We have a buyer: a group of orthopaedic workshops that fits people with a paralysed or very weak leg. They want a full leg brace, thigh to foot, with an electronically controlled knee. It has to hold when the wearer puts weight on it, give way slowly when they sit down or take stairs, and let the leg swing in between. These wearers can swing the leg from the hip, so the brace doesn't have to push. We start with left legs, 400 a year, each fitted to one person. They wear it all day, every day, and a flat battery mustn't make the knee fold at once.

Numbers: wearers up to 125 kg. The knee bends from 0 to 120° and holds 125 N m. The ankle is springy: the shin goes at least 10° back and 13° forward of upright, with at least 15 N m pushing back at the forward end, then a stop that takes 187 N m. The workshop sets rest angle and spring force with hand tools. 18 hours on a charge, drip-proof to IP22, 2.7 kg complete. Trousers go over it, so the knee mechanism can stand out 55 mm at most from the thigh part.

The first wearer, standing with the knee 20° bent: knee centre 463 mm above the floor, ankle centre 104 mm up and 85.5 mm further back. Heel 66 mm wide, ankle bones 74 mm across, and nothing may touch them. The foot goes into an extra-wide shoe that takes 90 mm across the heel, 20 mm behind the ankle centre and up to 40 mm above the floor. Aim for €4,500 to build one. No two legs are alike, so anything made for one wearer can't need its own tooling or days of handwork.

The designer's answer:

**What the leg asks for**

A 125 kg wearer puts 1230 N on the sole. The 187 N m at the ankle stop is that force at 152 mm, which is roughly at the ball of the foot. The knee needs 125 N m of holding, but never has to drive. That settles the first choice. A motor with a gearbox could hold the knee, but it would draw current whenever the wearer stands still, and 18 hours from a small cell leaves under half a watt. A hydraulic damper holds with its valve shut and uses power only to turn the valve. I take the damper.

**Fitting a 10 kN damper under trousers**

The damper hangs from a pin 150 mm above the knee axis and pushes on a 20 mm crank. The crank's angle decides where the lever is good: 15 mm with the leg straight, 20 mm at 43° of bend, 13 mm at 90° and 2.2 mm at 120°. At 90° the load is 125 N m / 13 mm = 9.6 kN. On a 22 mm bore (380 mm²) that is 253 bar, so the relief valves open at 260 bar, or 9.9 kN. A longer crank would lower the pressure, but it lengthens the stroke, now 32 mm, and with it the housing.

Valves and reservoirs could sit on top of the cylinder, but that would break the 55 mm limit. I put them beside it in one block 28 mm thick. The knee bearing stacks to 40 mm: bush 10, washer 1, arm 18, washer 1, bush 10. With the cover the unit stands 49 mm out from its seat on the thigh. The two bushes lie 15 mm either side of the damper's plane, so they share its force: 9.9 kN / 2 / (12 × 10 mm) = 41 MPa. Wrapped composite bushes take that dry, and they suit small swings under load better than needles do.

The 8 mm rod pushes 1.6 cm³ of oil out of the cylinder over its stroke. Two spring-loaded pistons of 16 mm with 12 mm of travel hold 4.8 cm³. The rest is for the oil's swelling and for seepage.

Each valve is a 6 mm rotary spool lapped into a hardened sleeve with 0.006 mm of play. Its two ports lie opposite each other, so pressure doesn't jam it, and a small gear motor with a peak of 0.03 N m turns it directly. At 600°/s a quarter turn takes 0.15 s.

At full extension the arm's nose lies flat on the frame: 125 N m / 16.2 mm = 7.7 kN on about 110 mm², or 70 MPa. A TPU plug in the middle of that face takes only the click.

**Shells for one leg, metal for the moments**

Carbon laminate laid over a plaster cast would be the light answer. It is also days of handwork per wearer, which the cost aim rules out. I print the three shells in PETG, 3.5 mm thick in the limb walls. Each room inside is made of flats and rolled bends, so the pads are cut from flat sheet with no tool.

PETG can't carry the joints. At a lasting 15 MPa, 187 N m needs a section modulus of 12,500 mm³, and a rib 40 mm wide would be 43 mm thick. So metal carries the moments and the prints only spread the pressure.

From ankle to knee runs a 20 × 5 mm bar. At its 10 mm glue holes the modulus is 292 mm³, so the full 187 N m gives 640 MPa. That is beyond 7075 aluminium; hardened 42CrMo4, which yields at about 1100 MPa, takes it once. Its fatigue life at the holes has to be worked out. Two 6 mm dowels 34 mm apart pass 125 N m into the lower arm, 3.7 kN each, and two M5 screws clamp it.

Above the knee, a 5 mm band of 7075 runs round the back of the thigh and ends in the inner hinge, so both side walls take load. The knee unit is screwed to it at three points, two of them 110 mm above the third: 125 N m / 110 mm = 1.1 kN.

The inner hinges at knee and ankle are free followers in titanium grade 2. They keep the shells on the axes.

**An ankle with two different springs**

Under the foot there is no height for a bolted joint. The stirrup is therefore one piece of 6 mm stainless 420, bent from the joint's head down to a sole under the ball of the foot and hardened to 48 HRC. It cranks outward above the heel, so the heel fits the shoe and the ankle bones stay clear.

Two cams on the stirrup lift plungers in two towers. Backward travel is 20° and lifts the rear plunger 7.3 mm, which suits a coil spring: about 20 N/mm × 7 mm of preload × 17.9 mm = 2.5 N m at rest, rising to about 7. Forward, 6.5° lifts only 2.2 mm, yet the torque must climb from 5 to 18 N m. That takes nearly 300 N/mm, far beyond a coil in a 12.7 mm bore, so I stack 44 stock disc springs in packs of two.

Each spring sits in a threaded sleeve. Screwing the whole unit sets the rest angle, and its adjuster sets the preload. At the forward stop the plunger bears 187 N m / 20 mm = 9.4 kN. Its head lands on the sleeve's lower end, so the force goes through the thread into the body and the sleeve's thin wall carries only the spring.

**Making 400 a year**

Frame, bridge, arm and cylinder block are milled from 7075, with no casting tools to pay off. The knee unit's three large covers are the same on every brace and are moulded in PC-ABS. Wrapped bushes, dowels, seals, disc springs and relief cartridges are stock parts.

One 18650 cell holds 3.6 V × 2.2 Ah = 7.9 Wh, or 19.8 hours at a budget of 0.4 W. If it fails, a capacitor on the servo board turns the flexion valve to throttle. All leads stay inside the housing and the small cap behind the knee pin. Only those to the two servos and the oil's thermistor flex, by the damper's 7° of swing.

**Assembly and service**

The stirrup and the inner tongue are bonded into the foot shell, and the ankle joints are built on them. The shank follows with its bars, then the thigh with its band. The knee unit is built and filled on the bench and goes on after them, with three screws above and two below. The arm's cover closes over the lower two. The front panel comes off with two screws reached from the leg's side, and the cell snaps out of its cradle. The thigh pad still covers the upper screw's hole in the shell, and must get a hole of its own.

**Check against the brief**

- Knee range 0 to 120°: missed on the leg. The joint itself turns that far, between metal stops, but in the last degrees the thigh shell presses the upper calf strap aside. With a leg in it the shell's rear edge can pinch the calf itself, so shell and band must begin higher there, and the soft panel with them; how far has to be worked out.
- Knee 125 N m: the damper holds it up to 90° (9.9 kN × 13 mm = 128 N m), but only if the relief valve opens no lower than 254 bar. Its tolerance must be settled with the supplier, and each valve checked. Missed beyond: about 97 N m at 100° and 22 N m at 120°. The wearer is seated by then. We ask the buyer whether 90° is enough; if not, the crank must grow to about 26 mm and sit about 20° lower on the arm, with 45 mm of stroke and a longer housing; whether the arm's neck leaves room for the rod eye there must be checked. At full load the thigh shell may give 7 to 8 mm, and I estimate 240 MPa in the arm's neck; both to be tested.
- Giving way slowly and swinging free: the spool has narrow slits for the one and open flutes for the other; to be tested.
- Slow sink with the valve shut: about 0.1°/s at 50 N m is my estimate; to be tested.
- Ankle travel: met, 11.5° back and 15° forward as set, measured on the joint's bar. The line from ankle to knee leans 1.6° less, so it reaches 13.4° forward, just over the 13° asked.
- Push-back of 15 N m: 18 N m calculated; to be tested.
- Ankle stop 187 N m: missed. The weak spot is the groove beside the bar's seat in the ankle body. I estimate 900 MPa there, and 1100 without friction, which is about the yield of steel at 38 HRC. A break there means a fall, so the seat must be longer, to press less on its walls; the length that keeps it well under yield, step after step, has to be worked out, and it adds weight. The longer seat is then to be tested.
- 125 kg on the sole: the stirrup sees an estimated 650 MPa; to be tested.
- Setting with hand tools: met, by sleeve, adjuster and lock screw.
- 18 hours: 19.8 calculated with a new cell; to be tested with a real day's walking. Once the cell has lost 9% it falls short, so it must start with more capacity; how much depends on how long it is to serve.
- Flat battery and IP22: to be tested.
- Mass 2.7 kg: missed. I estimate 3.1 kg, the price of printed shells with metal in them. We ask the buyer whether that will do; if not, at least 0.4 kg must come out of the metal as well as the shells, which costs stiffness; where has to be worked out.
- Knee mechanism 55 mm out from the thigh: met, 49.
- Heel in the shoe: met, about 84 mm. The stirrup cranks outward only above 45 mm from the floor.
- Ankle bones: met at the joints, whose innermost faces are 82.5 mm apart, which leaves 3 mm on the tighter side. The heel lining's edge lies about 20 mm below the ankle centre; whether a bone reaches it is to be tested.
- No tooling for one wearer: met for the shells, which are printed, and the pads, cut flat. Not shown for the stirrup, ankle tongue and thigh band, which are bent to the wearer: we must find out whether shared bending tools serve every leg. The hours of bonding and fitting are to be timed.
- All day, every day: not shown. The life of metal parts, bushes and seals must be calculated, then proved by cycling.
- €4,500: not costed; parts and hours must be priced before release. Printed shells, flat-cut pads and stock disc springs and bearings serve it.

The model that follows has none of these changes yet. No brace goes to a wearer before the ankle seat and the thigh shell's rear edge are put right and the strength, cycling and flat-battery tests passed; crank and weight wait for the buyer's answer.

design.py (build123d, millimetres) builds the pieces and their assembly, and ends with product, the parts list, where each made piece names the folder of its shop programs. Its other words: bodies: what moves as one, the first standing still; joins: how the copies of a body hold; joints: a tree, each at 0 in the pose drawn; after: joints that move first; holds_by: the pair that keeps a setting, or hand, or load; stops: copies that meet at the end of a range; loops: pins that close a linkage; followers: pushed along until they touch; springs: their two ends; cables: drawn only; order: each copy with the way it comes from, and how far; show: about six seconds of the product at work; stands: false if it is held, hung or bolted down; comes_out: pulls right out; bends: pressed aside as the other moves; carries: the load of its use; yearly: how many are made in a year; spec: the ratings, loads, sizes and flows of such a product; drives: what moves each axis; tolerances: datums, sizes and fits that matter, by piece. Part 1 of 4:

FILE: design.py
"""Knee-ankle-foot orthosis for a left leg, with a microprocessor-controlled hydraulic knee and a sprung ankle."""

from functools import cache
from math import acos, asin, atan2, cos, degrees, hypot, radians, sin, sqrt, tan

from build123d import *


# ---- Skeleton
KNEE = (0, 463)  # x and z of the knee axis
ANKLE = (85.5, 104)
THIGH_LEAN = -6.5  # of the knee unit
SHANK_LEAN = 15  # of the ankle bars
KNEE_RANGE = (-20, 100)  # 0 to 120 degrees of flexion; the leg stands 20 degrees bent
ANKLE_REST, ANKLE_TRAVEL = 8.5, 20  # the bars' lean at which both springs rest, and the travel each way from it
ANKLE_BENT = SHANK_LEAN - ANKLE_REST  # the shank leans on the front stop, which is set to this
ANKLE_RANGE = (-ANKLE_TRAVEL - ANKLE_BENT, ANKLE_TRAVEL - ANKLE_BENT)
UNIT_Y = -74  # back of the knee unit
ANKLE_Y = 49.5
FOLLOWER_Y = 62  # middle of the inner knee hinge

SHELL_WALL, PAD = 3.5, 4
BOND, SKIN = 0.2, 1.6
# A room is made of flats and rolled bends, so that its pad is cut from flat sheet for each wearer
# Each flat: x, y, z of a point on it, the heading and rise of its outward normal, and the radius of the bend to the next
THIGH_ROOM = ((-42, -60, 550, -125, 2.5, 120), (0, -60, 550, -90, -5, 42), (63.8, 0, 543, 0, -16, 42), (0, 61.5, 550, 90, -1, 120), (-42, 61.5, 550, 125, 6))
SHANK_ROOM = ((74, 52.5, 310, 55, 8, 100), (0, 52.5, 310, 90, -2, 46), (-18, 0, 310, 180, -18.8, 46), (0, -52, 310, -90, -0.8, 100), (74, -52, 310, -55, 9))
# The sections of a shell's outside: z, x of the middle, and the share of the swell over the band
THIGH_MIDDLE = [(475 + 30 * k, 4.7 * k - 14, share) for k, share in enumerate((1, 1, 1, 1, 1, 0.7, 0.15, 0, 0, 0, 0))]
SHANK_MIDDLE = [(160 + 100 * k, 78 - 34 * k, 0) for k in range(4)]
# Trim lines seen from the side: each run is one smooth curve
THIGH_TRIM = (((92, 754), (65, 761), (47, 765), (27, 761), (8, 749), (-1, 735), (-10, 700), (-20, 665), (-28, 632), (-35, 600), (-40, 560), (-40, 525), (-34, 500),
               (-22, 486), (-6, 484), (10, 494), (24, 511), (40, 527), (56, 536), (70, 541), (84, 550)), ((140, 560),), ((140, 754),))
THIGH_PAD_TRIM = (((130, 728), (117, 744), (104, 757), (75, 766), (45, 773), (20, 765), (0, 750), (-9, 733), (-16, 704), (-27, 662), (-38, 620), (-45, 585), (-47, 550),
                   (-44, 518), (-35, 497), (-22, 488), (-6, 486), (8, 496), (22, 513), (39, 529), (55, 538), (69, 543), (84, 552)), ((140, 560),))
PANEL_WINDOW = (((84, 758), (91, 750), (90, 730), (86, 700), (84, 672), (86, 646), (92, 630), (104, 617)), ((145, 617),), ((145, 770),), ((84, 770),))
PANEL_TRIM = (((80, 754), (94, 753), (106, 747), (115, 735), (122, 718)), ((140, 718),), ((140, 612),), ((92, 612), (80, 626), (74, 645), (74, 675), (78, 715)))
PANEL_FLATS, PANEL_WALL = (THIGH_ROOM[1], (94, 0, 628, 0, -13, 42), THIGH_ROOM[3]), 1.5  # of its inner face
LIP_FALL = (98.5, 0, 622, 0, -18, 45)  # the back of the shell under the panel
SEAT_Y, STEP_LEAN = 66, 0.5  # where the panel's seat has its outline; steps in the rounded wall lean, to stand square to it
PANEL_SEAT = (((72, 770), (70, 715), (68, 675), (68, 645), (74, 624), (86, 611)), ((145, 611),), ((145, 770),))
SHANK_TRIM = (((-46, 344), (-35, 353), (-25, 367), (-21, 381), (-24, 396), (-31, 425), (-33, 440), (-28, 448), (-18, 451), (-3, 450), (10, 446), (19, 437), (35, 403),
               (51, 367), (68, 323), (78, 300), (82, 278), (80, 253), (72, 230), (55, 207), (38, 188), (28, 183), (20, 184.5), (10, 191)), ((-60, 191),))
SHANK_PAD_TRIM = (((-46, 352), (-36, 364), (-29, 373), (-27, 383), (-31, 398), (-38, 425), (-40, 442), (-33, 452), (-20, 457), (-4, 455), (12, 451), (24, 442), (41, 407),
                   (58, 369), (78, 322), (88, 292), (90, 262), (84, 234), (69, 212), (52, 191), (41, 180), (32, 175), (24, 183), (12, 196)), ((-60, 196),))
THIGH_NOTCH, SHANK_NOTCH = 53, 42  # radii left free round the inner hinge
SWELL_FALL = ((22, 26), (11, 7))  # out and down: the flanks of the swells over the inner bars

# ---- Thigh band: it takes the knee's moment from both side walls to the knee unit, and ends in the inner hinge
BAND_BACK, BAND_LEAN, BAND_R, BAND_HEADROOM = (70.9, 543), 18, 47, 1.7  # a place on its back, its outer radius, and the room over its slanting edge there
# X and Y as in the knee unit: the lower and the upper edge of each half, and the lower edge that they share
BAND_OUTER = (((-30, 26, 8), (-12, 26, 8), (-6, 72, 25)), ((34, 154, 60), (-26, 152, 9)))
BAND_INNER = (((10, 68, 20),), ((56, 152, 40), (8, 122, 25), (-10, 60, 30)))
BAND_FOOT = ((30, 95, 50), (90, 106), (90, 149))
BAND_WINDOW = ((-18.5, 84, 4), (3, 104, 8), (6, 132, 5), (-17, 132, 5))
BAND_CURLS = ((5, 550, 30), (-10, 550, 30))  # x, z and radius where the swell over it turns into the outer and the inner wall

# ---- Foot. Flats and plans are in the insole's frame: X along the sole, Z up from the stirrup's sole
INSOLE_Z, INSOLE_SLOPE, BALL_X = 11, 5, -69
HEEL_X, HEEL_HALF, HEEL_FLARE, SOLE_R, HEEL_R = 105, 35, 4, 13.5, 30  # the shell is under 84 wide here, and goes into an extra-wide shoe
SOLE_THICK, LINING, LINING_FROM = 7.7, 2, 14
HEEL_BACK, HEEL_LEAN, HEEL_WALL = (150, 26), 14, 2.5
TOE_FLATS = ((-84, 0, 0, 180, -78, 60), (0, 0, 0, 0, -90))
FOREFOOT = (((-20, -51), (-55, -45), (-85, -32), (-108, -11), (-116, 13), (-107, 34), (-85, 46), (-45, 51)), ((170, 60),), ((170, -60),))
TREAD = ((-122, 10), (-108, 0, 20), (-30, 0, 200), (0, 2), (165, 2))  # seen from the side
FOOT_TRIM = (((-125, 16), (-60, 13), (-10, 12), (20, 16.3), (33, 24), (44, 40), (54, 59), (64, 71), (78, 77), (106, 85), (142, 93)), ((165, 93),),
             ((160, 62), (147, 52), (127, 36), (108, 16), (100, 4)), ((100, -15),), ((-125, -15),))
LINING_TRIM = (((14, 17.5), (29, 27), (40, 43), (50, 62), (61, 74), (74, 79), (106, 89), (142, 98)), ((165, 98),),
               ((163, 57), (149, 47), (131, 33), (119, 22), (113, 14)), ((113, 2),), ((15, 2),))
PAD_END = 114
# The stirrup is one piece of hardened sheet: its head, a crank in under the ankle bone, a cheek that runs out forward, and a sole under the ball of the foot
STIRRUP_SHEET, STIRRUP_CRANK, TOE_WEDGE = 6, (59, 25), (-5, 3)  # the crank's height and angle; where the sole's wedge begins, and its angle
GROUND_FROM = 70  # above it both faces of the head are ground
STIRRUP_SHOULDER, STIRRUP_NECK, NECK_COVERED = (22.5, -17.5), (15.2, -20.5, 4), -38  # in the ankle's frame
STIRRUP_REAR = ((116, -42, 32, 22), (85, -42, 8, 60), (60, -11, -6, 40), (20, 8, -6, 100), (-78, 12, -6, 8))  # x, y, z, radius
STIRRUP_FRONT = ((-78, -12, -6, 8), (0, -26, -6, 70), (34, -44, 7, 50), (87.5, -45, 41.5, 16))
STIRRUP_BED = ((-79, -13, 8), (-10, -25.5, 30), (20, -46), (120, -46), (120, -34), (76, -31, 10), (57, -7, 30), (20, 9, 100), (-79, 13, 8))
STIRRUP_GROOVE = ((-90, -10), (68, -10), (115, 32, 25), (115, 90), (76, 90), (78, 47, 8), (32, 14), (-90, 14))  # it leaves room to lift the sole out of its bed
CRANK_BEVEL = (75, -43.2, 40, -122, 0, 5)  # the front of the crank's groove
TONGUE_CRANK, TONGUE_FOOT = (67, 32), ((113, 39, 34, 20), (101, 14, -4, 7), (80, 14, -4, 7), (91, 39, 40, 20))  # of the inner half stirrup
TONGUE_BED, TONGUE_GROOVE = ((80, 13, 7), (102.5, 13, 7), (106, 28, 10), (120, 36), (120, 60), (80, 60)), ((80, -10), (104, -10), (114, 32, 30), (107, 90), (82, 90), (88.5, 42, 10), (85, 18), (80, 4))

# ---- Straps: 38 mm webbing from a screw on the outer side, round the leg, through a loop and back
# The returning end closes on the strap by sewn-on hook and loop tapes, which set its length
WEB_WIDE, WEB, FOLD_R, TAIL, TAIL_R, ROOT = 38, 1.5, 1.5, 15, 7, 10
STRAPS = {  # shell, screw, direction, reach; root: y, slope, radius; loop: x, y, slope, radius
    "upper thigh": (THIGH_ROOM, (16.5, 722), 176, 90, (-75.4, 7, 68), (26, 64, 14, 62)),
    "lower thigh": (THIGH_ROOM, (-3, 638.5), 176, 74.5, (-68, 10, 60), (17, 64, 12, 56)),
    "upper calf": (SHANK_ROOM, (27, 378.5), 28, 58, (-54.6, 5, 48), (6, 68.5, 8, 46)),
    "lower calf": (SHANK_ROOM, (61.5, 297), 14, 57, (-52, 9, 48), (7, 56.5, 10, 46))}
TAIL_FROM = {"upper thigh": 20, "lower thigh": 20, "upper calf": 29, "lower calf": 21}  # how far round the outer bend the returning end runs
STRAP_GRIP, STRAP_HOLE = 5, 6.7
STRAP_NUT, STRAP_NUT_SLOT = (12, 1.6, 6.5, 4.7), (1.5, 0.8)  # flange and barrel, each diameter and height; the driver's slot
LOOP_THICK, LOOP_SCREW, LOOP_SLOT, LOOP_BAR = 2, -22, (-5.1, -1.1), 6
TAB = ((1, 17, 1), (14, 16, 4), (14, -5, 1), (1, 3, 1))
TAB_THICK = 1

# ---- Knee unit: X back, Y up from the knee axis, Z out from the frame's back
TOP_PIN = (0, 150)
CRANK, CRANK_ANGLE = 20, -15.5
CRANK_PIN = (CRANK * cos(radians(CRANK_ANGLE)), CRANK * sin(radians(CRANK_ANGLE)))
THIGH_ANCHORS = ((-17.5, 145), (17.5, 145), (-19.5, 35))
ARM_X = -1
SHANK_ANCHORS = ((ARM_X, -37), (ARM_X, -72))
ANCHOR_D, ANCHOR_FLANGE, SPIGOT = 9, (14, 3), 1.5
ANCHOR_DOWELS, ANCHOR_DOWEL, ARM_FOOT_R = ((ARM_X, -25), (ARM_X, -59)), (6, 16), (6.5, 5)  # the dowels carry the knee's moment into the ankle bar
MID = 20  # the damper's plane
FLOOR, SPINE, CHEEK, DECK, BRIDGE, BRIDGE_BAY, BOSS_STEP, BOSS_TOP, CREST = 3, 5, 10, 35, 41, 38, 43.4, 44.4, 49
RIM = ((0, 0, 13.3), (39.7, 56.5, 6), (-153.9, 85, 200), (11.4, 133, 28), (-1, 134.5, 30), (-22.5, 125, 26), (127, 83, 180), (-29, 1.2, 4.5))
CROWN = ((0, 0, 11.6), (29.5, 43, 6), (-163.5, 85, 200), (7.5, 133, 24), (-1, 134.5, 25), (-14, 128, 20), (83, 68, 120), (-10.5, -2.5, 4))
SHOULDER, SKIRT_DRAFT, COVER_WALL, FRAME_INSET = 32, 1, 2, 2.4
REAR_CREASE, REAR_SLOPE = 10, 16
CROSS_CREASE, CROSS_SLOPE, CROSS_SKEW = (REAR_CREASE, 22), 6.5, 19.5
FRONT_CREASE, FRONT_SLOPE, FRONT_SKEW = (-25, 100), 24, -1.7
PANEL_EDGE = ((-66, 7.5), (-29.7, 39, 14), (-25.6, 175), (-66, 175))
SEAM = 0.2
MOUTH, MOUTH_HIGH = ((-23, -25), (50, -25), (50, 27), (-23, 27)), 31  # where the arm comes out
CAP_D, CAP_HEAD, CAP_SEAT, CAP_SHANK = 11, 1.5, 45.8, 5.3
PORT_WINDOW = (83, 9, 34, 9, 2)  # middle, height, length, width, corner radius
FLAP_BACK, FLAP_LIP, FLAP_PIP = -3, (16, 0.6, -2.65, -3.8), (11, 1.7)  # lip: length, catch, from, to
PANEL_SCREWS = ((-42.3, 36), (-39.5, 131))
BRIDGE_SCREWS, DOWEL = ((-16, 13.5), (-24.5, 137)), (-16, 23)
DOWEL_LONG, DOWEL_SEATED = 12, 8  # it lies between two floors
STOP_LAND = (12.4, 20.1)  # from the knee axis: when the leg is straight, the arm's nose lies flat on the frame
BUMPER, BUMPER_PROUD, BUMPER_ROOM = (5, 8), 0.5, (6, 3)  # it only takes the click, and yields into its room; each diameter and length
KNEE_BUSH, ROD_EYE_BUSH = (12, 14, 10), (10, 12, 10)  # wrapped bushes to ISO 3547, sold oversize for an H7 seat and an f7 pin: bore, outside, length
PRESS = 0.03  # by which a seat is smaller than its bearing or pin
KNEE_PIN_D, CRANK_PIN_D, CRANK_PIN_LONG, PIN_D, TOP_PIN_LONG = KNEE_BUSH[0] - 0.025, ROD_EYE_BUSH[0] - 0.02, 18, 8, 32
KNEE_PIN_SEAT, CRANK_PIN_SEAT = 11.94, 9.95  # in the arm
KNEE_WASHER, MAGNET, MAGNET_SEAT = (18, 1), (6, 2.5), 0.3
HUB_R, CRANK_R, CRANK_FACE, HUB_HALF, FORK_HALF = 9.5, 11, 17, 8.95, 5.2
FORK_WAY, FORK_FLOOR, FORK_END = 15, 9.7, 12.8  # the rod eye's room in the crank
ARM_BACK, ARM_SEAT, ARM_NECK, ARM_NECK_R = -9, -4, -18, 3  # the knee's whole moment passes the neck, so its corner is round
ARM_STEPS = ((-21, MID + HUB_HALF), (-26, 19), (-44, 13), (-90, 2))  # down to Y, top
ARM_RIM = ((-5, -32, 13.7), (42, -32, 60), (ARM_X, -76, 7.7), (-8, -42, 23), (14, -22, 6), (-9, -8, 5))
ARM_COVER_WALL, ARM_ROOF, ARM_SLOPE = 1.8, (-19, 29), 16
ARM_SCREW, ARM_SCREW_SEAT, TIP_SCREWS, TIP_SCREW_SEAT = (-9, -32), 22.5, ((ARM_X - 4.7, -66), (ARM_X + 4.7, -66)), 12
SENSOR_CAP = ((0, 0, 9.8), (3.5, 21, 6.5), (2, 31, 6), (-3.5, 21, 6.5))
SENSOR_SCREWS, SENSOR_SEAT, SENSOR_THREAD, SENSOR_DEEP, CABLE_HOLE = ((-6.3, 21), (6.3, 21)), -5.6, 6.2, 7, (2, 31)

# ---- Damper: X back, Y up from the top pin, Z from its middle plane
BORE, ROD_D, BLOCK_HALF, HEAD_Y, BORE_END, BLOCK_END = 22, 8, 14, -14, -19.5, -108
EYE_R, EYE_HALF, SWIVEL_D = 10.5, 4, 16
VALVE_X, LOBE_X, LOBE_END, LOBE_TOP, PASSAGE_Z, PORT_Z = 21, 30, -99, 7, -9.5, -4.9
BORE_MOUTH = (22.6, -77.7)  # wider up to here, so that the piston's ring passes the ports unharmed as it goes in
VALVE_Y, RELIEF_Y, RESERVOIR_Y = (-24, -89), (-33.5, -79.5), (-47.7, -65.3)  # flexion side, extension side
SPOOL_D, SPOOL_FLOOR, SERVO_D, SERVO_SEAT, SERVO_HIGH, BLADE = 6, -12.5, 15, 1, 12.5, 1.5
# Each spool turns in a hardened sleeve, whose bore is drawn as it is once pressed in and lapped to that spool.
# Shut, the valve lets the knee sink by about 0.1 degree a second under 50 N m
VALVE_SEAT, VALVE_SHOULDER, VALVE_PORT, VALVE_RING, SPOOL_PLAY = 9, -8.6, 2, (8, 1.5), 0.006  # the ring, root and width, feeds the second port
SERVO_EAR, SERVO_HUB = (9.6, 50, 1), 5  # the two ears: radius, angle each way, thickness
SPOOL_NOSE, SPOOL_FLUTE, SPOOL_VENT = 2.6, (4, 3.5, 9), 2.7  # each flute: cutter, its distance from the axis, and its end
SPOOL_STEM, SPOOL_LAND, STEM_CORD, STEM_GLAND = 4, 11.3, 1.5, 6.5  # the seal runs on the thin stem, so that the servo turns it easily
SLIT_AT, SLIT_WIDE, SLIT_ANGLE = 2.65, 0.4, 156
RELIEF_THREAD, RELIEF_NOSE, RELIEF_SEAT, RELIEF_PORT, PORT_D, GALLERY_D, EXPANDER = 8, (6, 4), 13, 3.5, 2.8, 4.2, 4
# The rod takes 4 of the two reservoirs' stroke; the rest is for oil from -40 to 110 C, and for seepage
RESERVOIR_D, RESERVOIR_FLOOR, RESERVOIR_FILL, RESERVOIR_STROKE = 16, -12, 4.5, 12
LID_SCREWS, LID = [(VALVE_X + x, sum(RESERVOIR_Y) / 2) for x in (-7.2, 7.2)], 1
THERMISTOR_AT, THERMISTOR = (18.5, -34.3), (2, 5)
GLAND_THREAD, GLAND_LONG, GLAND_FLANGE = 25, 16, (27.5, 2)
ROD_EYE_R, ROD_EYE_HALF, ROD_EYE_SHANK, ROD_FROM, ROD_TO, PISTON_LONG = 9, 5, 6, 19, 84, 11
ROD_STUDS, ROD_PILOT, ROD_POINT = (10.5, 13.5), 1.5, (6.5, 2)  # the rod's threads have no undercut, and its points bear on the floors of their holes
RESERVOIR_SPRING = (0.9, 11.4, 4, 27, 15.5)  # wire, outside, coils, free and fitted length

# ---- Boards and cell, in the knee unit's frame
MAIN_BOARD = ((-43, 42), (-15.5, 42), (-15.5, 127), (-44, 127), (-49.5, 102), (-49.5, 64))
MAIN_Z, MAIN_THICK, SMALL_THICK = 5, 1.6, 1
CELL_X, CELL_Z, CELL_Y, CELL_D, CELL_LONG, CELL_CATCH = -32, 24.5, 84, 18.6, 67, 0.6
CRADLE_SCREWS, MAIN_SCREWS, CRADLE_FOOT = ((CELL_X, CELL_Y - 38.5), (CELL_X, CELL_Y + 38.5)), ((-45, 63), (-45, 103)), 4
SERVO_BOARD, SERVO_Z, SERVO_SCREWS = ((-20, 45), (7, 45), (7, 112), (-20, 112)), 39, ((-16, 64), (3, 108))
MAIN_SOCKETS = ((-40.3, 112), (-19, 98), (-21, 58), (-39.3, 52))  # battery, servo board, angle encoder, vibrator
SERVO_SOCKETS = ((-9, 108.5), (3.5, 90.5), (3.5, 81), (3.5, 100), (3.5, 72.5))  # main board, flexion servo, extension servo, strain gauge, thermistor
BAY_Y, GAUGE_AT, GAUGE = (44, 130), (0, 120), (7, 8, 0.3)  # the bridge bears half the damper's force, and the gauge reads it
BRIDGE_SLOT, CELL_WAY = (-19, -12, 113, 129), ((-30.3, 119, -8), (-30.3, 49, -8))  # the battery comes out past the bridge
ANGLE_BOARD, ANGLE_Z = ((-5, -5.5), (5, -5.5), (7.5, -2), (7.5, 17), (-7.5, 17), (-7.5, -2)), -5.4
VIBRATOR_AT, VIBRATOR = (-32, 23), (10, 3)

# ---- Ankle and followers: X back at the ankle joint and forward at the followers, Y up along the bar, Z away from the leg
FORK_THICK, SLOT_HALF, PLATE, BAR_Z = 5.5, 2.55, 4, 2  # of the followers
BODY_HALF, BODY_FORK, BODY_SLOT, STIRRUP_THICK, BODY_BAR_Z, BODY_RELIEF = 9.5, 6.5, 3.45, 5.8, 4.5, (21, -2)  # of the sprung joint
BAR_WIDE, BAR_THICK, BAR_R, BAR_HOLES = 20, 5, 3.2, (6, 18)
SEAT_HALF, SEAT_R = BAR_WIDE / 2 + 0.05, BAR_R - 0.1
# The walls of the body's seat take the ankle's moment. Each runs out in a round groove under the bar, and eases away toward the mouth, where a rib backs the floor
SEAT_EASE, SEAT_EASE_R, SEAT_RIB = 12, 360, 5
FOLLOWER_BAR, FOLLOWER_KEYS, BODY_SEAT, FORK_SEAT, BODY_TOP = 124, 4, 18, 25, 44
BAR_KINK, BAR_BEND_R, BAR_KEYS = 114, 40, (10, 14, 11)  # inside the shell; the holes that the glue keys into: diameter, pitch, count
FORK_R, FORK_ROOF, FORK_TOP, TONGUE_END = 12, 19.5, 51, -72
TOWER_X, TOWER_LEAN, TOWER_SEAT, TOWER_TOP, TOWER_FLOOR = 21, 6, 17, 53.5, 9.3
BEVELS, BEVEL_SLOPE = (7.5, 5, 2.5), 30
HEAD_R = 11  # of the stirrup
LEDGE_R, LEDGE_OFF, LEDGE_ARC = 15, -3, (55, 95)  # the stirrup's two cams: radius, middle across the tower, from and to
RIB_TO, RIB_TOP = -8.4, 8  # under the tower covers, they back the walls of the bar's seat
SLOT_R, SLOT_CENTRE = 40, (0, -28.5)  # of the slot's roof
BUSH_D, PIVOT_D, PIVOT_WASHER, NUT_FLANGE = 10, 8, (20, 0.5), (12, 1.5)
ANKLE_BUSH_D, ANKLE_PIN_D, ANKLE_WASHER, ANKLE_PIN_FLANGE = 14, 12, (21.5, 0.5), (16, 1)
RING_D, DISC_D = 24, 22
# Each tower holds a spring unit. Screwed in or out as a whole it sets the angle of rest, and its adjuster sets the preload.
# The plunger's head stops on the sleeve's lower end, so the stop's force runs straight into the body, and the sleeve's wall bears only the spring
SLEEVE_THREAD, SLEEVE_BORE, SLEEVE_END, SLEEVE_THREADED, SLEEVE_IN, ADJUSTER_THREAD, ADJUSTER_LONG = 16, 12.7, 5.3, 24, 2, 14, 4.5
SLEEVE_TOP, SLEEVE_SLOT, ADJUSTER_TRAVEL = TOWER_TOP + 3.5, (2.5, 1.2), 3  # the travel takes up the discs' tolerances
PLUNGER_D, PLUNGER_FACE, PLUNGER_STEM, MANDREL, PLUNGER_FILLET = 12.9, -7, 8, (6, 48.5), 0.5
SPRING_SEAT, SEAT_GRIP = (6.1, 12.5, 1.5), 0.02  # bore, outside, thickness; it is pressed onto the foot of the mandrel
LOCK_AT, LOCK_BEVEL = 13.5, 2.5  # the lock screws stand in the bevels on the leg's side
REAR_SPRING = (2.2, 12.4, 11, 48, 41)  # wire, outside, coils, free and fitted length: 2.6 to 6.9 N m over 20 degrees
# Front: disc springs A 12.5 to EN 16983, in 22 packs of two. They work from 0.15 to 0.48 of their cone: 5 to 18 N m over 6.5 degrees
DISC_SPRING, STACK_LONG = (6.2, 12.5), 36.4
PITCH = {2: 0.4, 2.5: 0.45, 3: 0.5, 4: 0.7, 5: 0.8, 6: 1, 8: 1, 14: 1, 16: 1, 25: 1}


# ---- Helpers


def polar(r, angle, centre=(0, 0)):
    return (centre[0] + r * cos(radians(angle)), centre[1] + r * sin(radians(angle)))


def side(at, y=0, lean=0):
    """A frame in the side view: X back, Y up, Z toward the leg's outer side."""
    return Pos(at[0], y, at[1]) * Rot(90, 0, 0) * Rot(0, 0, lean)


def between(table, x):
    """The row of a table at x, found between its neighbours."""
    a, b = next(((a, b) for a, b in zip(table, table[1:]) if x <= b[0]), table[-2:])
    return [p + (q - p) * (x - a[0]) / (b[0] - a[0]) for p, q in zip(a, b)]


def curve(runs, z=0):
    """A closed line of smooth runs, joined by straights."""
    runs, edges = [[Vector(*p, z) for p in run] for run in runs], []
    for run, after in zip(runs, runs[1:] + runs[:1]):
        if len(run) > 1:
            edges.append(Edge.make_spline(run) if len(run) > 2 else Edge.make_line(*run))
        if (run[-1] - after[0]).length > 1e-6:
            edges.append(Edge.make_line(run[-1], after[0]))
    return Wire(edges)


def outline(corners):
    """A face through corners (x, y) or (x, y, radius)."""
    points, ends = [Vector(*c[:2]) for c in corners], []
    for k, (corner, p) in enumerate(zip(corners, points)):
        a, b = (points[k - 1] - p).normalized(), (points[(k + 1) % len(points)] - p).normalized()
        r, half = corner[2] if len(corner) > 2 else 0, acos(a.dot(b)) / 2
        ends.append((p + a * (r / tan(half)), p + (a + b).normalized() * (r / sin(half) - r), p + b * (r / tan(half))) if r else (p,))
    edges = []
    for arc, after in zip(ends, ends[1:] + ends[:1]):
        if len(arc) > 1:
            edges.append(Edge.make_three_point_arc(*arc))
        if (arc[-1] - after[0]).length > 1e-6:
            edges.append(Edge.make_line(arc[-1], after[0]))
    return Face(Wire(edges))


def belt(*wheels):
    """A face inside a line drawn taut, anticlockwise, round circles (x, y, radius); a negative radius is a hollow, and 0 a corner."""
    spans = []
    for (ax, ay, ar), (bx, by, br) in zip(wheels, wheels[1:] + wheels[:1]):
        out = degrees(atan2(by - ay, bx - ax) - acos((ar - br) / hypot(bx - ax, by - ay)))
        spans.append((out, polar(ar, out, (ax, ay)), polar(br, out, (bx, by))))
    edges = []
    for (x, y, r), (came, _, start), (goes, end, onward) in zip(wheels, spans[-1:] + spans[:-1], spans):
        if r:
            turn = (goes - came) % 360 if r > 0 else -((came - goes) % 360)
            edges.append(Edge.make_three_point_arc(start, polar(r, came + turn / 2, (x, y)), end))
        edges.append(Edge.make_line(end, onward))
    return Face(Wire(edges))


def slab(face, z0, z1):
    return Solid.extrude(Pos(0, 0, z0) * face, (0, 0, z1 - z0))


def rod(d, z0, z1, at=(0, 0)):
    return Solid.make_cylinder(d / 2, abs(z1 - z0), Plane((*at, min(z0, z1))))


def cone(d0, d1, z0, z1, at=(0, 0)):
    return Solid.make_cone(d0 / 2, d1 / 2, z1 - z0, Plane((*at, z0)))


def turned(profile):
    """A solid of revolution about Z through corners (diameter, z)."""
    return Solid.revolve(Face(Wire.make_polygon([(d / 2, 0, z) for d, z in profile])), 360, Axis.Z)


def rect(x0, x1, y0, y1, r=0):
    return outline([(x0, y0, r), (x1, y0, r), (x1, y1, r), (x0, y1, r)])


def disc(d, at=(0, 0)):
    return Face(Wire.make_circle(d / 2, Plane((*at, 0))))


def blended(r, face, *others):
    """Overlapping faces as one, with the inside corners rounded for a cutter."""
    return Face(face.fuse(*others).faces()[0].outer_wire().offset_2d(r).offset_2d(-r))


def shrunk(wheels, by):
    return [(x, y, r - by) for x, y, r in wheels]


def swung(corners, angle):
    """Corners, turned about the origin."""
    return [(*polar(y, angle + 90, polar(x, angle)), *rest) for x, y, *rest in corners]


def both_sides(corners):
    return [*corners, *((-x, *rest) for x, *rest in corners[::-1])]


def boss(face, z0, z1, at=Location()):
    extrude(at * Pos(0, 0, z0) * face, z1 - z0, Plane(at).z_dir)


def pocket(face, z0, z1, at=Location()):
    extrude(at * Pos(0, 0, z0) * face, z1 - z0, Plane(at).z_dir, mode=Mode.SUBTRACT)


def holes(d, mouth, floor, places, lead=0, at=Location()):
    """Flat-ended holes from the mouth's height to the floor's, with a lead-in chamfer."""
    out = 1 if mouth > floor else -1
    top = [(d, mouth - out * lead), (d + 2 * lead, mouth)] if lead else [(d, mouth)]
    tool = turned([(0, floor), (d, floor), *top, (0, mouth)])
    add([at * Pos(*place) * tool for place in places], mode=Mode.SUBTRACT)


def core_of(d):
    return round(d - PITCH[d], 2)


def tapped(d, mouth, end, places, at=Location()):
    """Blind threads, with the core hole two pitches deeper."""
    holes(d, mouth, end, places, at=at)
    holes(core_of(d), mouth, end + 2 * PITCH[d] * (1 if end > mouth else -1), places, at=at)


def spun(profile):
    revolve(Face(Wire.make_polygon([(d / 2, 0, z) for d, z in profile])), Axis.Z)


def hexagon(across):
    return outline([polar(across / sqrt(3), k * 60) for k in range(6)])


FAR = 560  # beyond any piece


def above(at, size=400):
    """All that lies over a frame's XY plane."""
    return at * Solid.make_box(size, size, size, Plane((-size / 2, -size / 2, 0)))


def trim(runs):
    """All that lies within a trim line, seen from the side."""
    return side((0, 0)) * slab(Face(curve(runs)), -120, 120)


def facing(flat):
    return Vector(*polar(cos(radians(flat[4])), flat[3]), sin(radians(flat[4])))


def grown_by(flats, out):
    return tuple((*(Vector(flat[:3]) + facing(flat) * out), *flat[3:5], *(r + out for r in flat[5:])) for flat in flats)


def bends_of(flats):
    """Each bend: a frame on its axis with X toward where it begins, its radius (a negative one is a hollow), and its angle."""
    bends = []
    for a, b in zip(flats, flats[1:]):
        m, n, r = facing(a), facing(b), a[5]
        axis = m.cross(n)
        at = n.cross(axis) * (m.dot(Vector(a[:3])) - r) + axis.cross(m) * (n.dot(Vector(b[:3])) - r) + axis * axis.dot(Vector(a[:3]))
        bends.append((Location(Plane(at / axis.dot(axis), m if r > 0 else -m, axis)), r, m.get_angle(n)))
    return bends


@cache
def room(flats):
    """All that lies within flats and their bends."""
    with BuildPart() as part:
        for k, (at, r, angle) in enumerate(bends_of(flats)):
            within = belt((0, 0, r), (*polar(FAR, angle + 90, polar(r, angle)), 0), (*polar(FAR, angle / 2 + 180), 0), (r, -FAR, 0))
            add(at * slab(within, -FAR / 2, FAR / 2), mode=Mode.INTERSECT if k else Mode.ADD)
    return part.part


def rolled(flats, thick, zone, ends=True):
    """A sheet that lines flats and their bends, as far as it lies in a zone. Its edges are square to it."""
    bends, pieces = bends_of(flats), []
    before, after = [above(at * Rot(-90, 0, 0), 2 * FAR) for at, _, _ in bends], [above(at * Rot(0, 0, angle) * Rot(90, 0, 0), 2 * FAR) for at, _, angle in bends]
    for k, flat in enumerate(flats):
        if ends or 0 < k < len(bends):
            pieces.append((Plane(flat[:3], z_dir=facing(flat)) * disc(FAR), after[k - 1:k] + before[k:k + 1], facing(flat)))
        for at, r, angle in bends[k:k + 1]:
            pieces.append((at * Face.revolve(Edge.make_line((abs(r), 0, -FAR), (abs(r), 0, FAR)), angle, Axis.Z), after[k - 1:k] + before[k + 1:k + 2], facing(flat) + facing(flats[k + 1])))
    solids = []
    for face, neighbours, out in pieces:
        found = face & zone
        if found:
            solids += [Solid.thicken(part, -thick, out) for part in (Sketch(found.faces()) - neighbours).faces()]
    return solids


def reach(body, start, towards):
    """How far a body's face lies from a point within it."""
    return max((at - Vector(start)).dot(Vector(towards)) for at, _ in body.find_intersection_points(Axis(start, towards)))


def limb(middle, open_side, bodies, swell=None):
    """A shell's outside, which flows round bodies and a swell. Its open side is -1 in front, 1 behind."""
    sections, ways = [], [Vector(*polar(open_side, angle)) for angle in range(36, 325, 8)]
    for z, x, share in middle:
        start, points = Vector(x, 0, z), []
        for way in ways:
            out = max(reach(body, start, way) for body in bodies)
            points.append(start + way * (out + (share and share * max(reach(swell, start, way) - out, 0))))
        sections.append(Wire([Edge.make_spline(points, parameters=list(range(len(ways)))), Edge.make_line(points[-1], points[0])]))
    return Solid.make_loft(sections)


# ---- Frames

UNIT = side(KNEE, UNIT_Y, THIGH_LEAN)
DAMPER_LONG = hypot(CRANK_PIN[0] - TOP_PIN[0], CRANK_PIN[1] - TOP_PIN[1])
SWING = degrees(asin(CRANK_PIN[0] / DAMPER_LONG))
DAMPER = UNIT * Pos(*TOP_PIN, MID) * Rot(0, 0, SWING)
ROD_EYE = DAMPER * Pos(0, -DAMPER_LONG)
ALONG_X, ALONG_Y, OVER = Rot(0, 90, 0) * Rot(0, 0, 90), Rot(-90, 0, 0), Rot(180, 0, 0)  # Z turned to X, to Y and down
OUTER_ANKLE = side(ANKLE, -ANKLE_Y, SHANK_LEAN)
INNER_ANKLE = side(ANKLE, ANKLE_Y, SHANK_LEAN) * Rot(0, 180, 0)
INNER_KNEE = side(KNEE, FOLLOWER_Y, THIGH_LEAN) * Rot(0, 180, 0)
KNEE_TONGUE = side(KNEE, FOLLOWER_Y, SHANK_LEAN) * Rot(0, 180, 0)
TOWER = Pos(TOWER_X, 0) * Rot(0, 0, -TOWER_LEAN) * ALONG_Y
TOWERS = (TOWER, Rot(0, 180, 0) * TOWER)  # rear, front
INSOLE = Pos(0, 0, INSOLE_Z) * Rot(0, -INSOLE_SLOPE, 0)
ANKLE_BAR_AT = OUTER_ANKLE * Pos(0, BODY_SEAT, BODY_BAR_Z)
ARM_FOOT = ANKLE_Y + BODY_BAR_Z + BAR_THICK + UNIT_Y  # the lower arm stands on the ankle bar


# ---- Straps


def strap_frame(name):
    """Origin at the root's screw, X toward the open side, Y across the leg."""
    _, at, way, *_ = STRAPS[name]
    return Pos(at[0], 0, at[1]) * Rot(0, -way, 0)


def strap_way(name):
    """The middle of the webbing as straights (length) and bends (angle, radius), from the root's end."""
    _, _, _, reach, (y, slope, r), (loop_x, loop_y, loop_slope, loop_r) = STRAPS[name]
    step, a, b = WEB + 2 * FOLD_R, radians(slope), radians(loop_slope)
    crest = reach - WEB - step
    first, last = (crest - r * (1 - sin(a))) / cos(a), (crest - loop_r * (1 - sin(b)) - loop_x) / cos(b)
    across = loop_y - last * sin(b) - loop_r * cos(b) - (y + first * sin(a) + r * cos(a))
    r, loop_r = r + WEB / 2, loop_r + WEB / 2
    dip = round(degrees(asin((2 * FOLD_R - 0.3 + (TAIL + 3) ** 2 / (2 * r + 2 * step)) / (TAIL + 1))))
    return [ROOT + first, (90 - slope, r), across, (90 - loop_slope, loop_r), last, (-180, step / 2), last, (loop_slope - 90, loop_r + step), across,
            (-TAIL_FROM[name], r + step), 2, (-dip, TAIL_R), TAIL]


def strap_places(name):
    """The place and heading of the webbing's middle before each straight and bend, and at its end."""
    y, slope, _ = STRAPS[name][4]
    places = [(polar(WEB / 2, slope - 90, polar(-ROOT, slope, (0, y))), slope)]
    for leg in strap_way(name):
        at, heading = places[-1]
        if isinstance(leg, tuple):
            hand = 90 if leg[0] > 0 else -90
            places.append((polar(leg[1], heading + leg[0] - hand, polar(leg[1], heading + hand, at)), heading + leg[0]))
        else:
            places.append((polar(leg, heading, at), heading))
    return places


def on_strap(name, k):
    """A frame in the webbing's middle at its place k: X along it, Z to its right hand."""
    at, heading = strap_places(name)[k]
    return Pos(*at) * Rot(0, 0, heading) * Rot(90, 0, 0)


def root_of(name):
    """Z is 0 on the root's inner face, and points out."""
    return strap_frame(name) * on_strap(name, 0) * Pos(ROOT, 0, -WEB / 2)


def loop_of(name):
    """Z is 0 on the loop's inner face, and points out; X is 0 at the fold, and points to the open side."""
    return strap_frame(name) * on_strap(name, 5) * Rot(0, 0, 180) * Pos(0, 0, WEB / 2 + FOLD_R - LOOP_THICK / 2)


def tab_of(name):
    upright = Rot(0, 0, 0) if STRAPS[name][2] > 90 else OVER * Pos(0, 0, -TAB_THICK)
    return strap_frame(name) * on_strap(name, -2) * OVER * Pos(0, 0, WEB / 2) * upright


def strap_edge(name, left, legs=slice(None)):
    places, edges = strap_places(name), []
    for leg, (a, from_way), (b, to_way) in list(zip(strap_way(name), places, places[1:]))[legs]:
        start, end = polar(left, from_way + 90, a), polar(left, to_way + 90, b)
        edges.append(Edge.make_tangent_arc(start, polar(1, from_way), end) if isinstance(leg, tuple) else Edge.make_line(start, end))
    return edges


def strap_section(name, left, thick, legs=slice(None)):
    inner, outer = strap_edge(name, left, legs), strap_edge(name, left - thick, legs)
    return Face(Wire([*inner, Edge.make_line(inner[-1] @ 1, outer[-1] @ 1), *outer, Edge.make_line(outer[0] @ 0, inner[0] @ 0)]))


def webbing(name):
    half = WEB_WIDE / 2
    corners = rect(-TAIL_R - 1, 1, -half - 1, half + 1) - rect(-2 * TAIL, 0, -half, half, TAIL_R)
    with BuildPart() as strap:
        boss(strap_section(name, WEB / 2, WEB), -half, half)
        for corner in corners.faces():
            pocket(corner, -WEB / 2 - 0.1, WEB / 2 + 0.1, on_strap(name, -1))
        holes(STRAP_HOLE, WEB, -WEB, [(ROOT, 0)], at=on_strap(name, 0))
    return strap.part


def tape(name, layer):
    """Between the strap's two runs: layer 0 is the loop tape on the first, layer 1 the hook tape on the returning one."""
    with BuildPart() as part:
        boss(strap_section(name, -WEB / 2 - layer * FOLD_R, FOLD_R, slice(2, 4)), -WEB_WIDE / 2, WEB_WIDE / 2)
    return part.part


def make_upper_thigh_strap():
    return webbing("upper thigh")


def make_lower_thigh_strap():
    return webbing("lower thigh")


def make_upper_calf_strap():
    return webbing("upper calf")


def make_lower_calf_strap():
    return webbing("lower calf")


def make_pull_tab():
    with BuildPart() as tab:
        boss(outline(TAB), 0, TAB_THICK)
    return tab.part


def make_strap_loop():
    half = WEB_WIDE / 2 + 1
    with BuildPart() as loop:
        boss(belt((LOOP_SCREW, 0, 7), (LOOP_SLOT[0], -half, 4), (LOOP_SLOT[1], -half, LOOP_BAR), (LOOP_SLOT[1], half, LOOP_BAR), (LOOP_SLOT[0], half, 4)), 0, LOOP_THICK)
        pocket(rect(*LOOP_SLOT, -half, half, 0.8), 0, LOOP_THICK)
        holes(STRAP_HOLE, LOOP_THICK, 0, [(LOOP_SCREW, 0)])
    return loop.part


def make_strap_nut():
    flange, thick, barrel, high = STRAP_NUT
    with BuildPart() as nut:
        spun([(5, -thick), (flange, -thick), (flange, 0), (barrel, 0), (barrel, high - 0.2), (barrel - 0.4, high), (5, high)])
        pocket(rect(-flange, flange, -STRAP_NUT_SLOT[0] / 2, STRAP_NUT_SLOT[0] / 2), -thick, STRAP_NUT_SLOT[1] - thick)
    return nut.part


# ---- Shells and pads


def strap_swell(name):
    """The raised channel that a strap's root lies in."""
    flats, at, way, *_ = STRAPS[name]
    sections, skin = [], room(grown_by(flats, SHELL_WALL))
    for x, half, proud, level in ((-28, 17, -1, 0), (-12, 20, 0.8, 0.8), (4, 21, 1.4, 1), (19, 21, 1.8, 1), (34, 21, 2.4, 1)):
        middle = polar(x, way, at)
        edges = [proud + reach(skin, (x, 0, z), (0, -1, 0)) for x, z in (polar(w, way + 90, middle) for w in (-half, half))]
        left, right = (edge + level * (max(edges) - edge) for edge in edges)
        low = min(edges) - 7
        sections.append(side(middle, 0, way) * Wire.make_polygon([(0, -half - 10, low), (0, -half, left), (0, half, right), (0, half + 10, low)]))
    return Solid.make_loft(sections)


def bar_swell(at, half, stations, fall=((24, 14), (12, 6.5))):
    """The swell of the shell round a bar or a tongue. Stations: (Y, top) or (Y, top, X) in the bar's frame. Fall: (out, down) of its flanks."""
    sections = []
    for y, top, *aside in stations:
        flank = [(half + out, top - down) for out, down in (*fall, (0, 0.4))]
        hump = Edge.make_spline([Vector(x, y, z) for x, z in (*flank, (0, top + 1), *((-x, z) for x, z in flank[::-1]))])
        sections.append(at * Pos(sum(aside), 0) * Wire([hump, Edge.make_line(hump @ 1, hump @ 0)]))
    return Solid.make_loft(sections)


def strap_bosses(flats):
    for name in (n for n in STRAPS if STRAPS[n][0] is flats):
        add(strap_swell(name))
        add(loop_of(name) * cone(48, 15, -25, 0, (LOOP_SCREW, 0)))
        add(root_of(name) * cone(22, 12, 0, STRAP_GRIP))


def strap_seats(flats):
    flange, _, barrel, _ = STRAP_NUT
    for name in (n for n in STRAPS if STRAPS[n][0] is flats):
        edge = strap_edge(name, -WEB / 2)
        back = edge[0] @ 0 + (edge[0] % 0) * -1
        room = Face(Wire([Edge.make_line(back, edge[0] @ 1), edge[1], *Wire.make_polygon([edge[1] @ 1, (0, 0), back], close=False).edges()]))
        pocket(room, -WEB_WIDE / 2 - 0.5, WEB_WIDE / 2 + 0.5, strap_frame(name))
        holes(STRAP_HOLE, STRAP_GRIP, 0, [(0, 0)], at=root_of(name))
        holes(11, STRAP_GRIP + 4, STRAP_GRIP, [(0, 0)], at=root_of(name))
        holes(STRAP_HOLE, 0, -20, [(LOOP_SCREW, 0)], at=loop_of(name))
        holes(flange + 0.6, LOOP_THICK - STRAP_GRIP, -28, [(LOOP_SCREW, 0)], at=loop_of(name))


def hinge_room(r):
    return INNER_KNEE * rod(2 * r, -30, 30)


BAND_FLATS = ((0, UNIT_Y, BAND_BACK[1], -90, 0, BAND_R), (BAND_BACK[0], 0, BAND_BACK[1], 0, -BAND_LEAN, BAND_R), (0, FOLLOWER_Y + BAR_Z + BAR_THICK, BAND_BACK[1], 90, 0))
KNEE_BAR_AT, BAND_SEAT = INNER_KNEE * Pos(0, FORK_SEAT, BAR_Z), FORK_TOP - FORK_SEAT + 0.5


def band_zone(outer, inner):
    """Two outlines seen from the side, one for each half of the band."""
    return UNIT * slab(outline(outer), UNIT_Y, 10).fuse(slab(outline(inner), 3 * UNIT_Y, UNIT_Y))


def band_slot():
    """Open below: the band slides in along its own axis."""
    halves = []
    for _, upper in (BAND_OUTER, BAND_INNER):
        edge = [(x - BOND, y + BOND + BAND_HEADROOM * (x > 0), *r) for x, y, *r in (BAND_FOOT[-1], *upper)]
        halves.append([*edge[:-1], edge[-1][:2], polar(200, 270 - BAND_LEAN - THIGH_LEAN, edge[-1]), (BAND_FOOT[-1][0], 0)])
    return (room(grown_by(BAND_FLATS, BOND)) - room(grown_by(BAND_FLATS, -BAR_THICK - BOND))) & band_zone(*halves)


def band_blank():
    bar = [(-BAR_WIDE / 2, FORK_SEAT, BAR_R), (BAR_WIDE / 2, FORK_SEAT, BAR_R)]
    zone = band_zone([*BAND_OUTER[0], *BAND_FOOT, *BAND_OUTER[1]], [*bar, *BAND_INNER[0], *BAND_FOOT, *BAND_INNER[1]])
    with BuildPart() as band:
        add([UNIT.inverse() * piece for piece in rolled(BAND_FLATS, BAR_THICK, zone)])
        pocket(outline(BAND_WINDOW), -BAR_THICK, 0)
    return band.part


def make_thigh_band():
    with BuildPart() as band:
        add(band_blank())
        holes(ANCHOR_D, 0, -BAR_THICK, THIGH_ANCHORS)
        pocket(rect(-BAR_WIDE, BAR_WIDE, -1, BAND_SEAT), -3, 0, UNIT.inverse() * KNEE_BAR_AT)  # the fork's seat is milled flat
        bar_countersinks(UNIT.inverse() * KNEE_BAR_AT)
    return band.part

def make_thigh_shell():
    (outer, rear, inner), wall, panel = grown_by(BAND_FLATS, BOND + SKIN), grown_by(THIGH_ROOM, SHELL_WALL), grown_by(PANEL_FLATS, PANEL_WALL)
    first, last = ((x, flat[1], z, way * 118, 8.5, r) for (x, z, r), flat, way in zip(BAND_CURLS, (outer, inner), (-1, 1)))
    swell = room((first, outer, rear, (*inner, last[5]), last))
    lip = room(grown_by(PANEL_FLATS, SHELL_WALL)) & room(wall[:2]) & room(wall[3:]) & room((LIP_FALL, wall[1]))  # over the panel's edge
    behind_unit = belt(*shrunk(RIM, -0.5))
    seat = side((0, 0)) * Solid.make_loft([Pos(STEP_LEAN * (abs(y) - SEAT_Y), 0) * curve(PANEL_SEAT, y) for y in (-90, 0, 90)], ruled=True)
    with BuildPart() as shell:
        add(limb(THIGH_MIDDLE, -1, [room(wall), lip], swell))
        add(UNIT * Solid.extrude(behind_unit, (-45 * STEP_LEAN, 0, -45)) - room(grown_by(wall, 0.5)), mode=Mode.SUBTRACT)
        strap_bosses(THIGH_ROOM)
        add([UNIT * cone(30, 20, -20, -BAR_THICK - BOND, at) for at in THIGH_ANCHORS])
        pocket(behind_unit, -0.3, 10, UNIT)
        add(room(THIGH_ROOM), mode=Mode.SUBTRACT)
        add(trim(THIGH_TRIM), mode=Mode.INTERSECT)
        add(trim(PANEL_WINDOW), mode=Mode.SUBTRACT)
        add(room(panel) & seat, mode=Mode.SUBTRACT)
        add(hinge_room(THIGH_NOTCH), mode=Mode.SUBTRACT)
        strap_seats(THIGH_ROOM)
        add(band_slot(), mode=Mode.SUBTRACT)
        holes(ANCHOR_FLANGE[0] + 0.6, 0, -30, THIGH_ANCHORS, at=UNIT)
        holes(7, 0, -45, PANEL_SCREWS[1:], at=UNIT)  # for the driver, to change the battery with the unit in place
    return shell.part


def liner(flats, thick, zone, ends=True):
    with BuildPart() as part:
        add(rolled(flats, thick, zone, ends))
    return part.part


def make_soft_panel():
    return liner(grown_by(PANEL_FLATS, PANEL_WALL), PANEL_WALL, trim(PANEL_TRIM))


def make_thigh_pad():
    return liner(THIGH_ROOM, PAD, trim(THIGH_PAD_TRIM) - hinge_room(THIGH_NOTCH))


def arm_foot(grown=0):
    return belt(*((*at, r + grown) for at, r in zip((ANCHOR_DOWELS[0], SHANK_ANCHORS[1]), ARM_FOOT_R)))


def make_shank_shell():
    top, half = BAR_THICK + 2, BAR_WIDE / 2 + BOND
    over_bar = [(y, top, x) for y, x in ((70, 0), (100, 0), (135, -2), (170, -5.5), (205, -9), (240, -12.5), (280, -15.5), (312, -6.5), (350, 9))]
    with BuildPart() as shell:
        add(limb(SHANK_MIDDLE, 1, [room(grown_by(SHANK_ROOM, SHELL_WALL))]))
        strap_bosses(SHANK_ROOM)
        loft([UNIT * Pos(0, 0, -24) * arm_foot(12), UNIT * Pos(0, 0, ARM_BACK - 0.3) * arm_foot(3.7)], ruled=True)
        add(bar_swell(ANKLE_BAR_AT, 13, over_bar, ((18, 26), (9, 7))))
        add(bar_swell(INNER_ANKLE, BAR_WIDE / 2, ((80, 8.9), (120, 8.9), (155, 8.9), (195, 5)), SWELL_FALL))
        add(bar_swell(KNEE_TONGUE, BAR_WIDE / 2, ((-115, -4), (-85, 4.2), (-55, 4.6), (-25, 4.6))))
        add(room(SHANK_ROOM), mode=Mode.SUBTRACT)
        add(trim(SHANK_TRIM), mode=Mode.INTERSECT)
        add(hinge_room(SHANK_NOTCH), mode=Mode.SUBTRACT)
        strap_seats(SHANK_ROOM)
        pocket(ankle_bar_plan(BOND), -18, BAR_THICK + BOND / 2, ANKLE_BAR_AT)  # a groove, which the pad covers
        pocket(rect(-half, half, FORK_SEAT, FORK_SEAT + FOLLOWER_BAR + BOND / 2), BAR_Z - BOND, BAR_Z + BAR_THICK + BOND, INNER_ANKLE)
        pocket(rect(-half, half, TONGUE_END - BOND / 2, 0), -PLATE / 2 - BOND, PLATE / 2 + BOND, KNEE_TONGUE)
        pocket(arm_foot(0.3), ARM_FOOT - 1, ARM_BACK, UNIT)
    return shell.part


def make_shank_pad():
    return liner(SHANK_ROOM, PAD, trim(SHANK_PAD_TRIM) - hinge_room(SHANK_NOTCH))


def heel_flats(outer, inner, floor, back, radii):
    """Floor, outer wall, back, inner wall and floor again, each so far beyond the foot's room."""
    return ((0, 0, -floor, 0, -90, radii[0]), (HEEL_X, -HEEL_HALF - outer, 0, HEEL_FLARE - 90, 0, radii[1]), (HEEL_BACK[0] + back, 0, HEEL_BACK[1], 0, HEEL_LEAN, radii[2]),
            (HEEL_X, HEEL_HALF + inner, 0, 90 - HEEL_FLARE, 0, radii[3]), (0, 0, -floor, 0, -90))


FOOT_ROOM = heel_flats(0, 0, 0, 0, (SOLE_R, HEEL_R, HEEL_R, SOLE_R))
JOINTS = [INSOLE.inverse() * at for at in (OUTER_ANKLE, INNER_ANKLE)]  # in the insole's frame
FROM_SIDE = Rot(90, 0, 0)


def cranked(way, thick, crank):
    """The outer face of a stirrup on the outer (-1) or inner (1) side: head, crank, cheek and sole."""
    at, cheek = (HEEL_X, way * (ANKLE_Y + thick / 2), crank[0]), grown_by([FOOT_ROOM[2 + way]], thick)[0]
    return ((*at, way * 90, 0, SOLE_R + thick), (*at, way * 90, -crank[1], -SOLE_R), (*cheek[:5], SOLE_R + thick), (0, 0, -thick, 0, -90))


STIRRUP_FLATS, TONGUE_FLATS = cranked(-1, STIRRUP_SHEET, STIRRUP_CRANK), cranked(1, PLATE, TONGUE_CRANK)


def aslant(way, corners):
    """All that lies behind corners (x, y, z, radius), seen half from the side and half from below."""
    view = Plane((0, 0, 0), (1, 0, 0), (0, way, -1))
    return view * slab(outline([(x, view.y_dir.dot(Vector(x, y, z)), *r) for x, y, z, *r in corners]), -FAR / 2, FAR / 2)


def stirrup_head():
    """In the ankle's frame; head and cams stand square to the ankle at rest."""
    first, last = LEDGE_ARC
    tip, root = (polar(LEDGE_R, angle, LEDGE_CENTRE) for angle in LEDGE_ARC)
    crest = polar(LEDGE_R / cos(radians(last - first) / 2), (first + last) / 2, LEDGE_CENTRE)
    head = both_sides([(*polar(2, first - 90, tip), 1.5), (*crest, LEDGE_R), (HEAD_R, root[1] - (root[0] - HEAD_R) * tan(radians(last - 90)), 3), (HEAD_R, HEAD_R, HEAD_R)])
    return outline([STIRRUP_SHOULDER, *swung(head, -ANKLE_BENT), both_sides([STIRRUP_SHOULDER])[1]])


def stirrup_blank():
    half = STIRRUP_SHEET / 2
    rear, front = ([(*(JOINTS[0] * Pos(way * x, y, half)).position, *r) for x, y, *r in (STIRRUP_SHOULDER, STIRRUP_NECK)] for way in (1, -1))
    with BuildPart() as blank:
        add(rolled(STIRRUP_FLATS, STIRRUP_SHEET, aslant(-1, [*rear, *STIRRUP_REAR, *STIRRUP_FRONT, *front[::-1]])))
        boss(stirrup_head(), -half, half, JOINTS[0])
    return blank.part


def toe_wedge(down=0):
    return above(Pos(TOE_WEDGE[0], 0, -STIRRUP_SHEET - down) * Rot(0, TOE_WEDGE[1], 0) * OVER)


def make_stirrup():
    half = STIRRUP_THICK / 2
    with BuildPart() as stirrup:
        add(stirrup_blank())
        add(toe_wedge(), mode=Mode.SUBTRACT)
        for y in (-ANKLE_Y - half, half - ANKLE_Y + 1):
            pocket(rect(0, 2 * HEEL_X, GROUND_FROM, 2 * HEEL_X), -y, 1 - y, FROM_SIDE)
        holes(ANKLE_BUSH_D, half, -half, [(0, 0)], at=JOINTS[0])
    return stirrup.part


def make_ankle_tongue():
    half = BAR_WIDE / 2
    rear, front = (tuple((JOINTS[1] * Pos(x, -half, PLATE / 2)).position) for x in (-half, half))
    with BuildPart() as tongue:
        add(rolled(TONGUE_FLATS, PLATE, aslant(1, [rear, *TONGUE_FOOT, front])))
        boss(outline(both_sides([(half, -half), (half, half, half)])), -PLATE / 2, PLATE / 2, JOINTS[1])
        holes(BUSH_D, PLATE / 2, -PLATE / 2, [(0, 0)], 0.3, JOINTS[1])
    return tongue.part


def stirrup_room(flats, bed, groove):
    """A stirrup's bed in the sole and its groove in the wall, which the pads cover."""
    return room(grown_by(flats, BOND)[2:]) & slab(outline(bed), -FAR, FAR) & FROM_SIDE * slab(outline(groove), -FAR, FAR)


def make_foot_shell():
    outer, inner = (thick + BOND + SKIN for thick in (STIRRUP_SHEET, PLATE))
    outside, heel = heel_flats(outer, inner, SOLE_THICK, HEEL_WALL, (SOLE_R + outer, HEEL_R + outer, HEEL_R + inner, SOLE_R + inner)), above(Pos(LINING_FROM, 0) * ALONG_X)
    ridge = ((-74, -9, 0), (-62, -7, -1), (-53, -6, -3), (-45, -3.6, -3), (NECK_COVERED, -0.9, -2), (NECK_COVERED + 2, -0.7, -2))
    crank = room((CRANK_BEVEL, grown_by(STIRRUP_FLATS, 3 * BOND)[1][:5])) & FROM_SIDE * slab(outline(STIRRUP_GROOVE), 0, FAR)
    with BuildPart() as shell:
        add(INSOLE * (room(outside) & slab(Face(curve(FOREFOOT)), -FAR, FAR)))
        add(side((0, 0)) * slab(outline([*TREAD, (TREAD[-1][0], FAR), (TREAD[0][0], FAR)]), -FAR, FAR), mode=Mode.INTERSECT)
        add(bar_swell(OUTER_ANKLE, STIRRUP_NECK[0] + 4.5, ridge, ((13, 11), (6, 4.5))))
        add(trim(FOOT_TRIM), mode=Mode.INTERSECT)
        for cut in (room(FOOT_ROOM) & heel, room(TOE_FLATS) - heel, stirrup_room(STIRRUP_FLATS, STIRRUP_BED, STIRRUP_GROOVE) - toe_wedge(BOND),
                    crank & above(Pos(HEEL_X, 0, 2 * SOLE_R)), stirrup_room(TONGUE_FLATS, TONGUE_BED, TONGUE_GROOVE)):
            add(INSOLE * cut, mode=Mode.SUBTRACT)
        pocket(rect(-STIRRUP_NECK[0] - 1.5, STIRRUP_NECK[0] + 1.5, NECK_COVERED, 0, 3), -16, 10, OUTER_ANKLE)
        pocket(rect(-BAR_WIDE / 2 - 2.5, BAR_WIDE / 2 + 2.5, NECK_COVERED - 6, 0, 3), -16, 10, INNER_ANKLE)
    return shell.part


def make_foot_pad():
    """Behind the ball of the foot it lies between the lining's edges."""
    half = [HEEL_HALF - SOLE_R - 0.3 + (HEEL_X - x) * tan(radians(HEEL_FLARE)) for x in (LINING_FROM, PAD_END)]
    edge = [(LINING_FROM - 0.3, 60), (LINING_FROM - 0.3, half[0], 2), (PAD_END, half[1], 8)]
    plan = outline([(-FAR / 2, 60), *edge, *((x, -y, *r) for x, y, *r in edge[::-1]), (-FAR / 2, -60)]) & Face(curve(FOREFOOT))
    return liner(TOE_FLATS, PAD, slab(plan.faces()[0], -20, 20))


def make_heel_lining():
    return liner(FOOT_ROOM, LINING, INSOLE.inverse() * trim(LINING_TRIM), ends=False)


def make_anchor_nut():
    """It is pressed into the band, and its spigot stands in the knee unit's frame."""
    d, (flange, thick), top, under = ANCHOR_D + PRESS, ANCHOR_FLANGE, SPIGOT - 0.2, -BAR_THICK
    with BuildPart() as nut:
        spun([(5, under - thick), (flange, under - thick), (flange, under), (d, under), (d, top - 0.4), (d - 0.8, top), (5, top)])
    return nut.part


# ---- Knee unit: covers


def ring(wheels, z):
    return Pos(0, 0, z) * belt(*wheels).outer_wire()


@cache
def housing(wall=0):
    """The shield-shaped body of the covers, less a wall."""
    wires = [ring(shrunk(RIM, wall), -0.01 * wall), ring(shrunk(RIM, wall + SKIRT_DRAFT), SHOULDER - 0.35 * wall), ring(shrunk(CROWN, 1.1 * wall), CREST - 0.35 * wall)]
    creases = (((REAR_CREASE, 0), 0, REAR_SLOPE), (CROSS_CREASE, CROSS_SKEW, -CROSS_SLOPE), (FRONT_CREASE, FRONT_SKEW, -FRONT_SLOPE))
    facets = [Pos(0, 0, CREST)] * bool(wall) + [Pos(*at, CREST) * Rot(0, 0, skew) * Rot(0, slope, 0) for at, skew, slope in creases]
    return Solid.make_loft(wires, ruled=True).cut(*(above(at * Pos(0, 0, -wall)) for at in facets))


def drafted(corners, z0, z1, shift, grown=0):
    """A prism that leans by shift from bottom to top, or grows about its middle."""
    x, y = (sum(c[k] for c in corners) / len(corners) for k in (0, 1))
    top = [(c[0] + shift[0] + grown * (1 if c[0] > x else -1), c[1] + shift[1] + grown * (1 if c[1] > y else -1), *c[2:]) for c in corners]
    return Solid.make_loft([Pos(0, 0, z0) * outline(corners).outer_wire(), Pos(0, 0, z1) * outline(top).outer_wire()], ruled=True)


def panel_zone(seam=0):
    """The front panel's share of the housing; its edge leans over the cover's."""
    return Pos(seam - 2.4, 3 - seam) * drafted(PANEL_EDGE, -1, CREST + 1, (2.4, -3))


def mouth():
    return drafted(MOUTH, -1, MOUTH_HIGH, (0, 0), -1.4)


def cap_bosses():
    return [cone(CAP_D + 1, CAP_D + 2, BOSS_TOP, CREST, at) & housing(COVER_WALL / 2) for at in ((0, 0), TOP_PIN)]


def cap_seats():
    return [cone(CAP_D + 0.4, CAP_D + 0.6, CAP_SEAT, CREST + 1, at) for at in ((0, 0), TOP_PIN)]
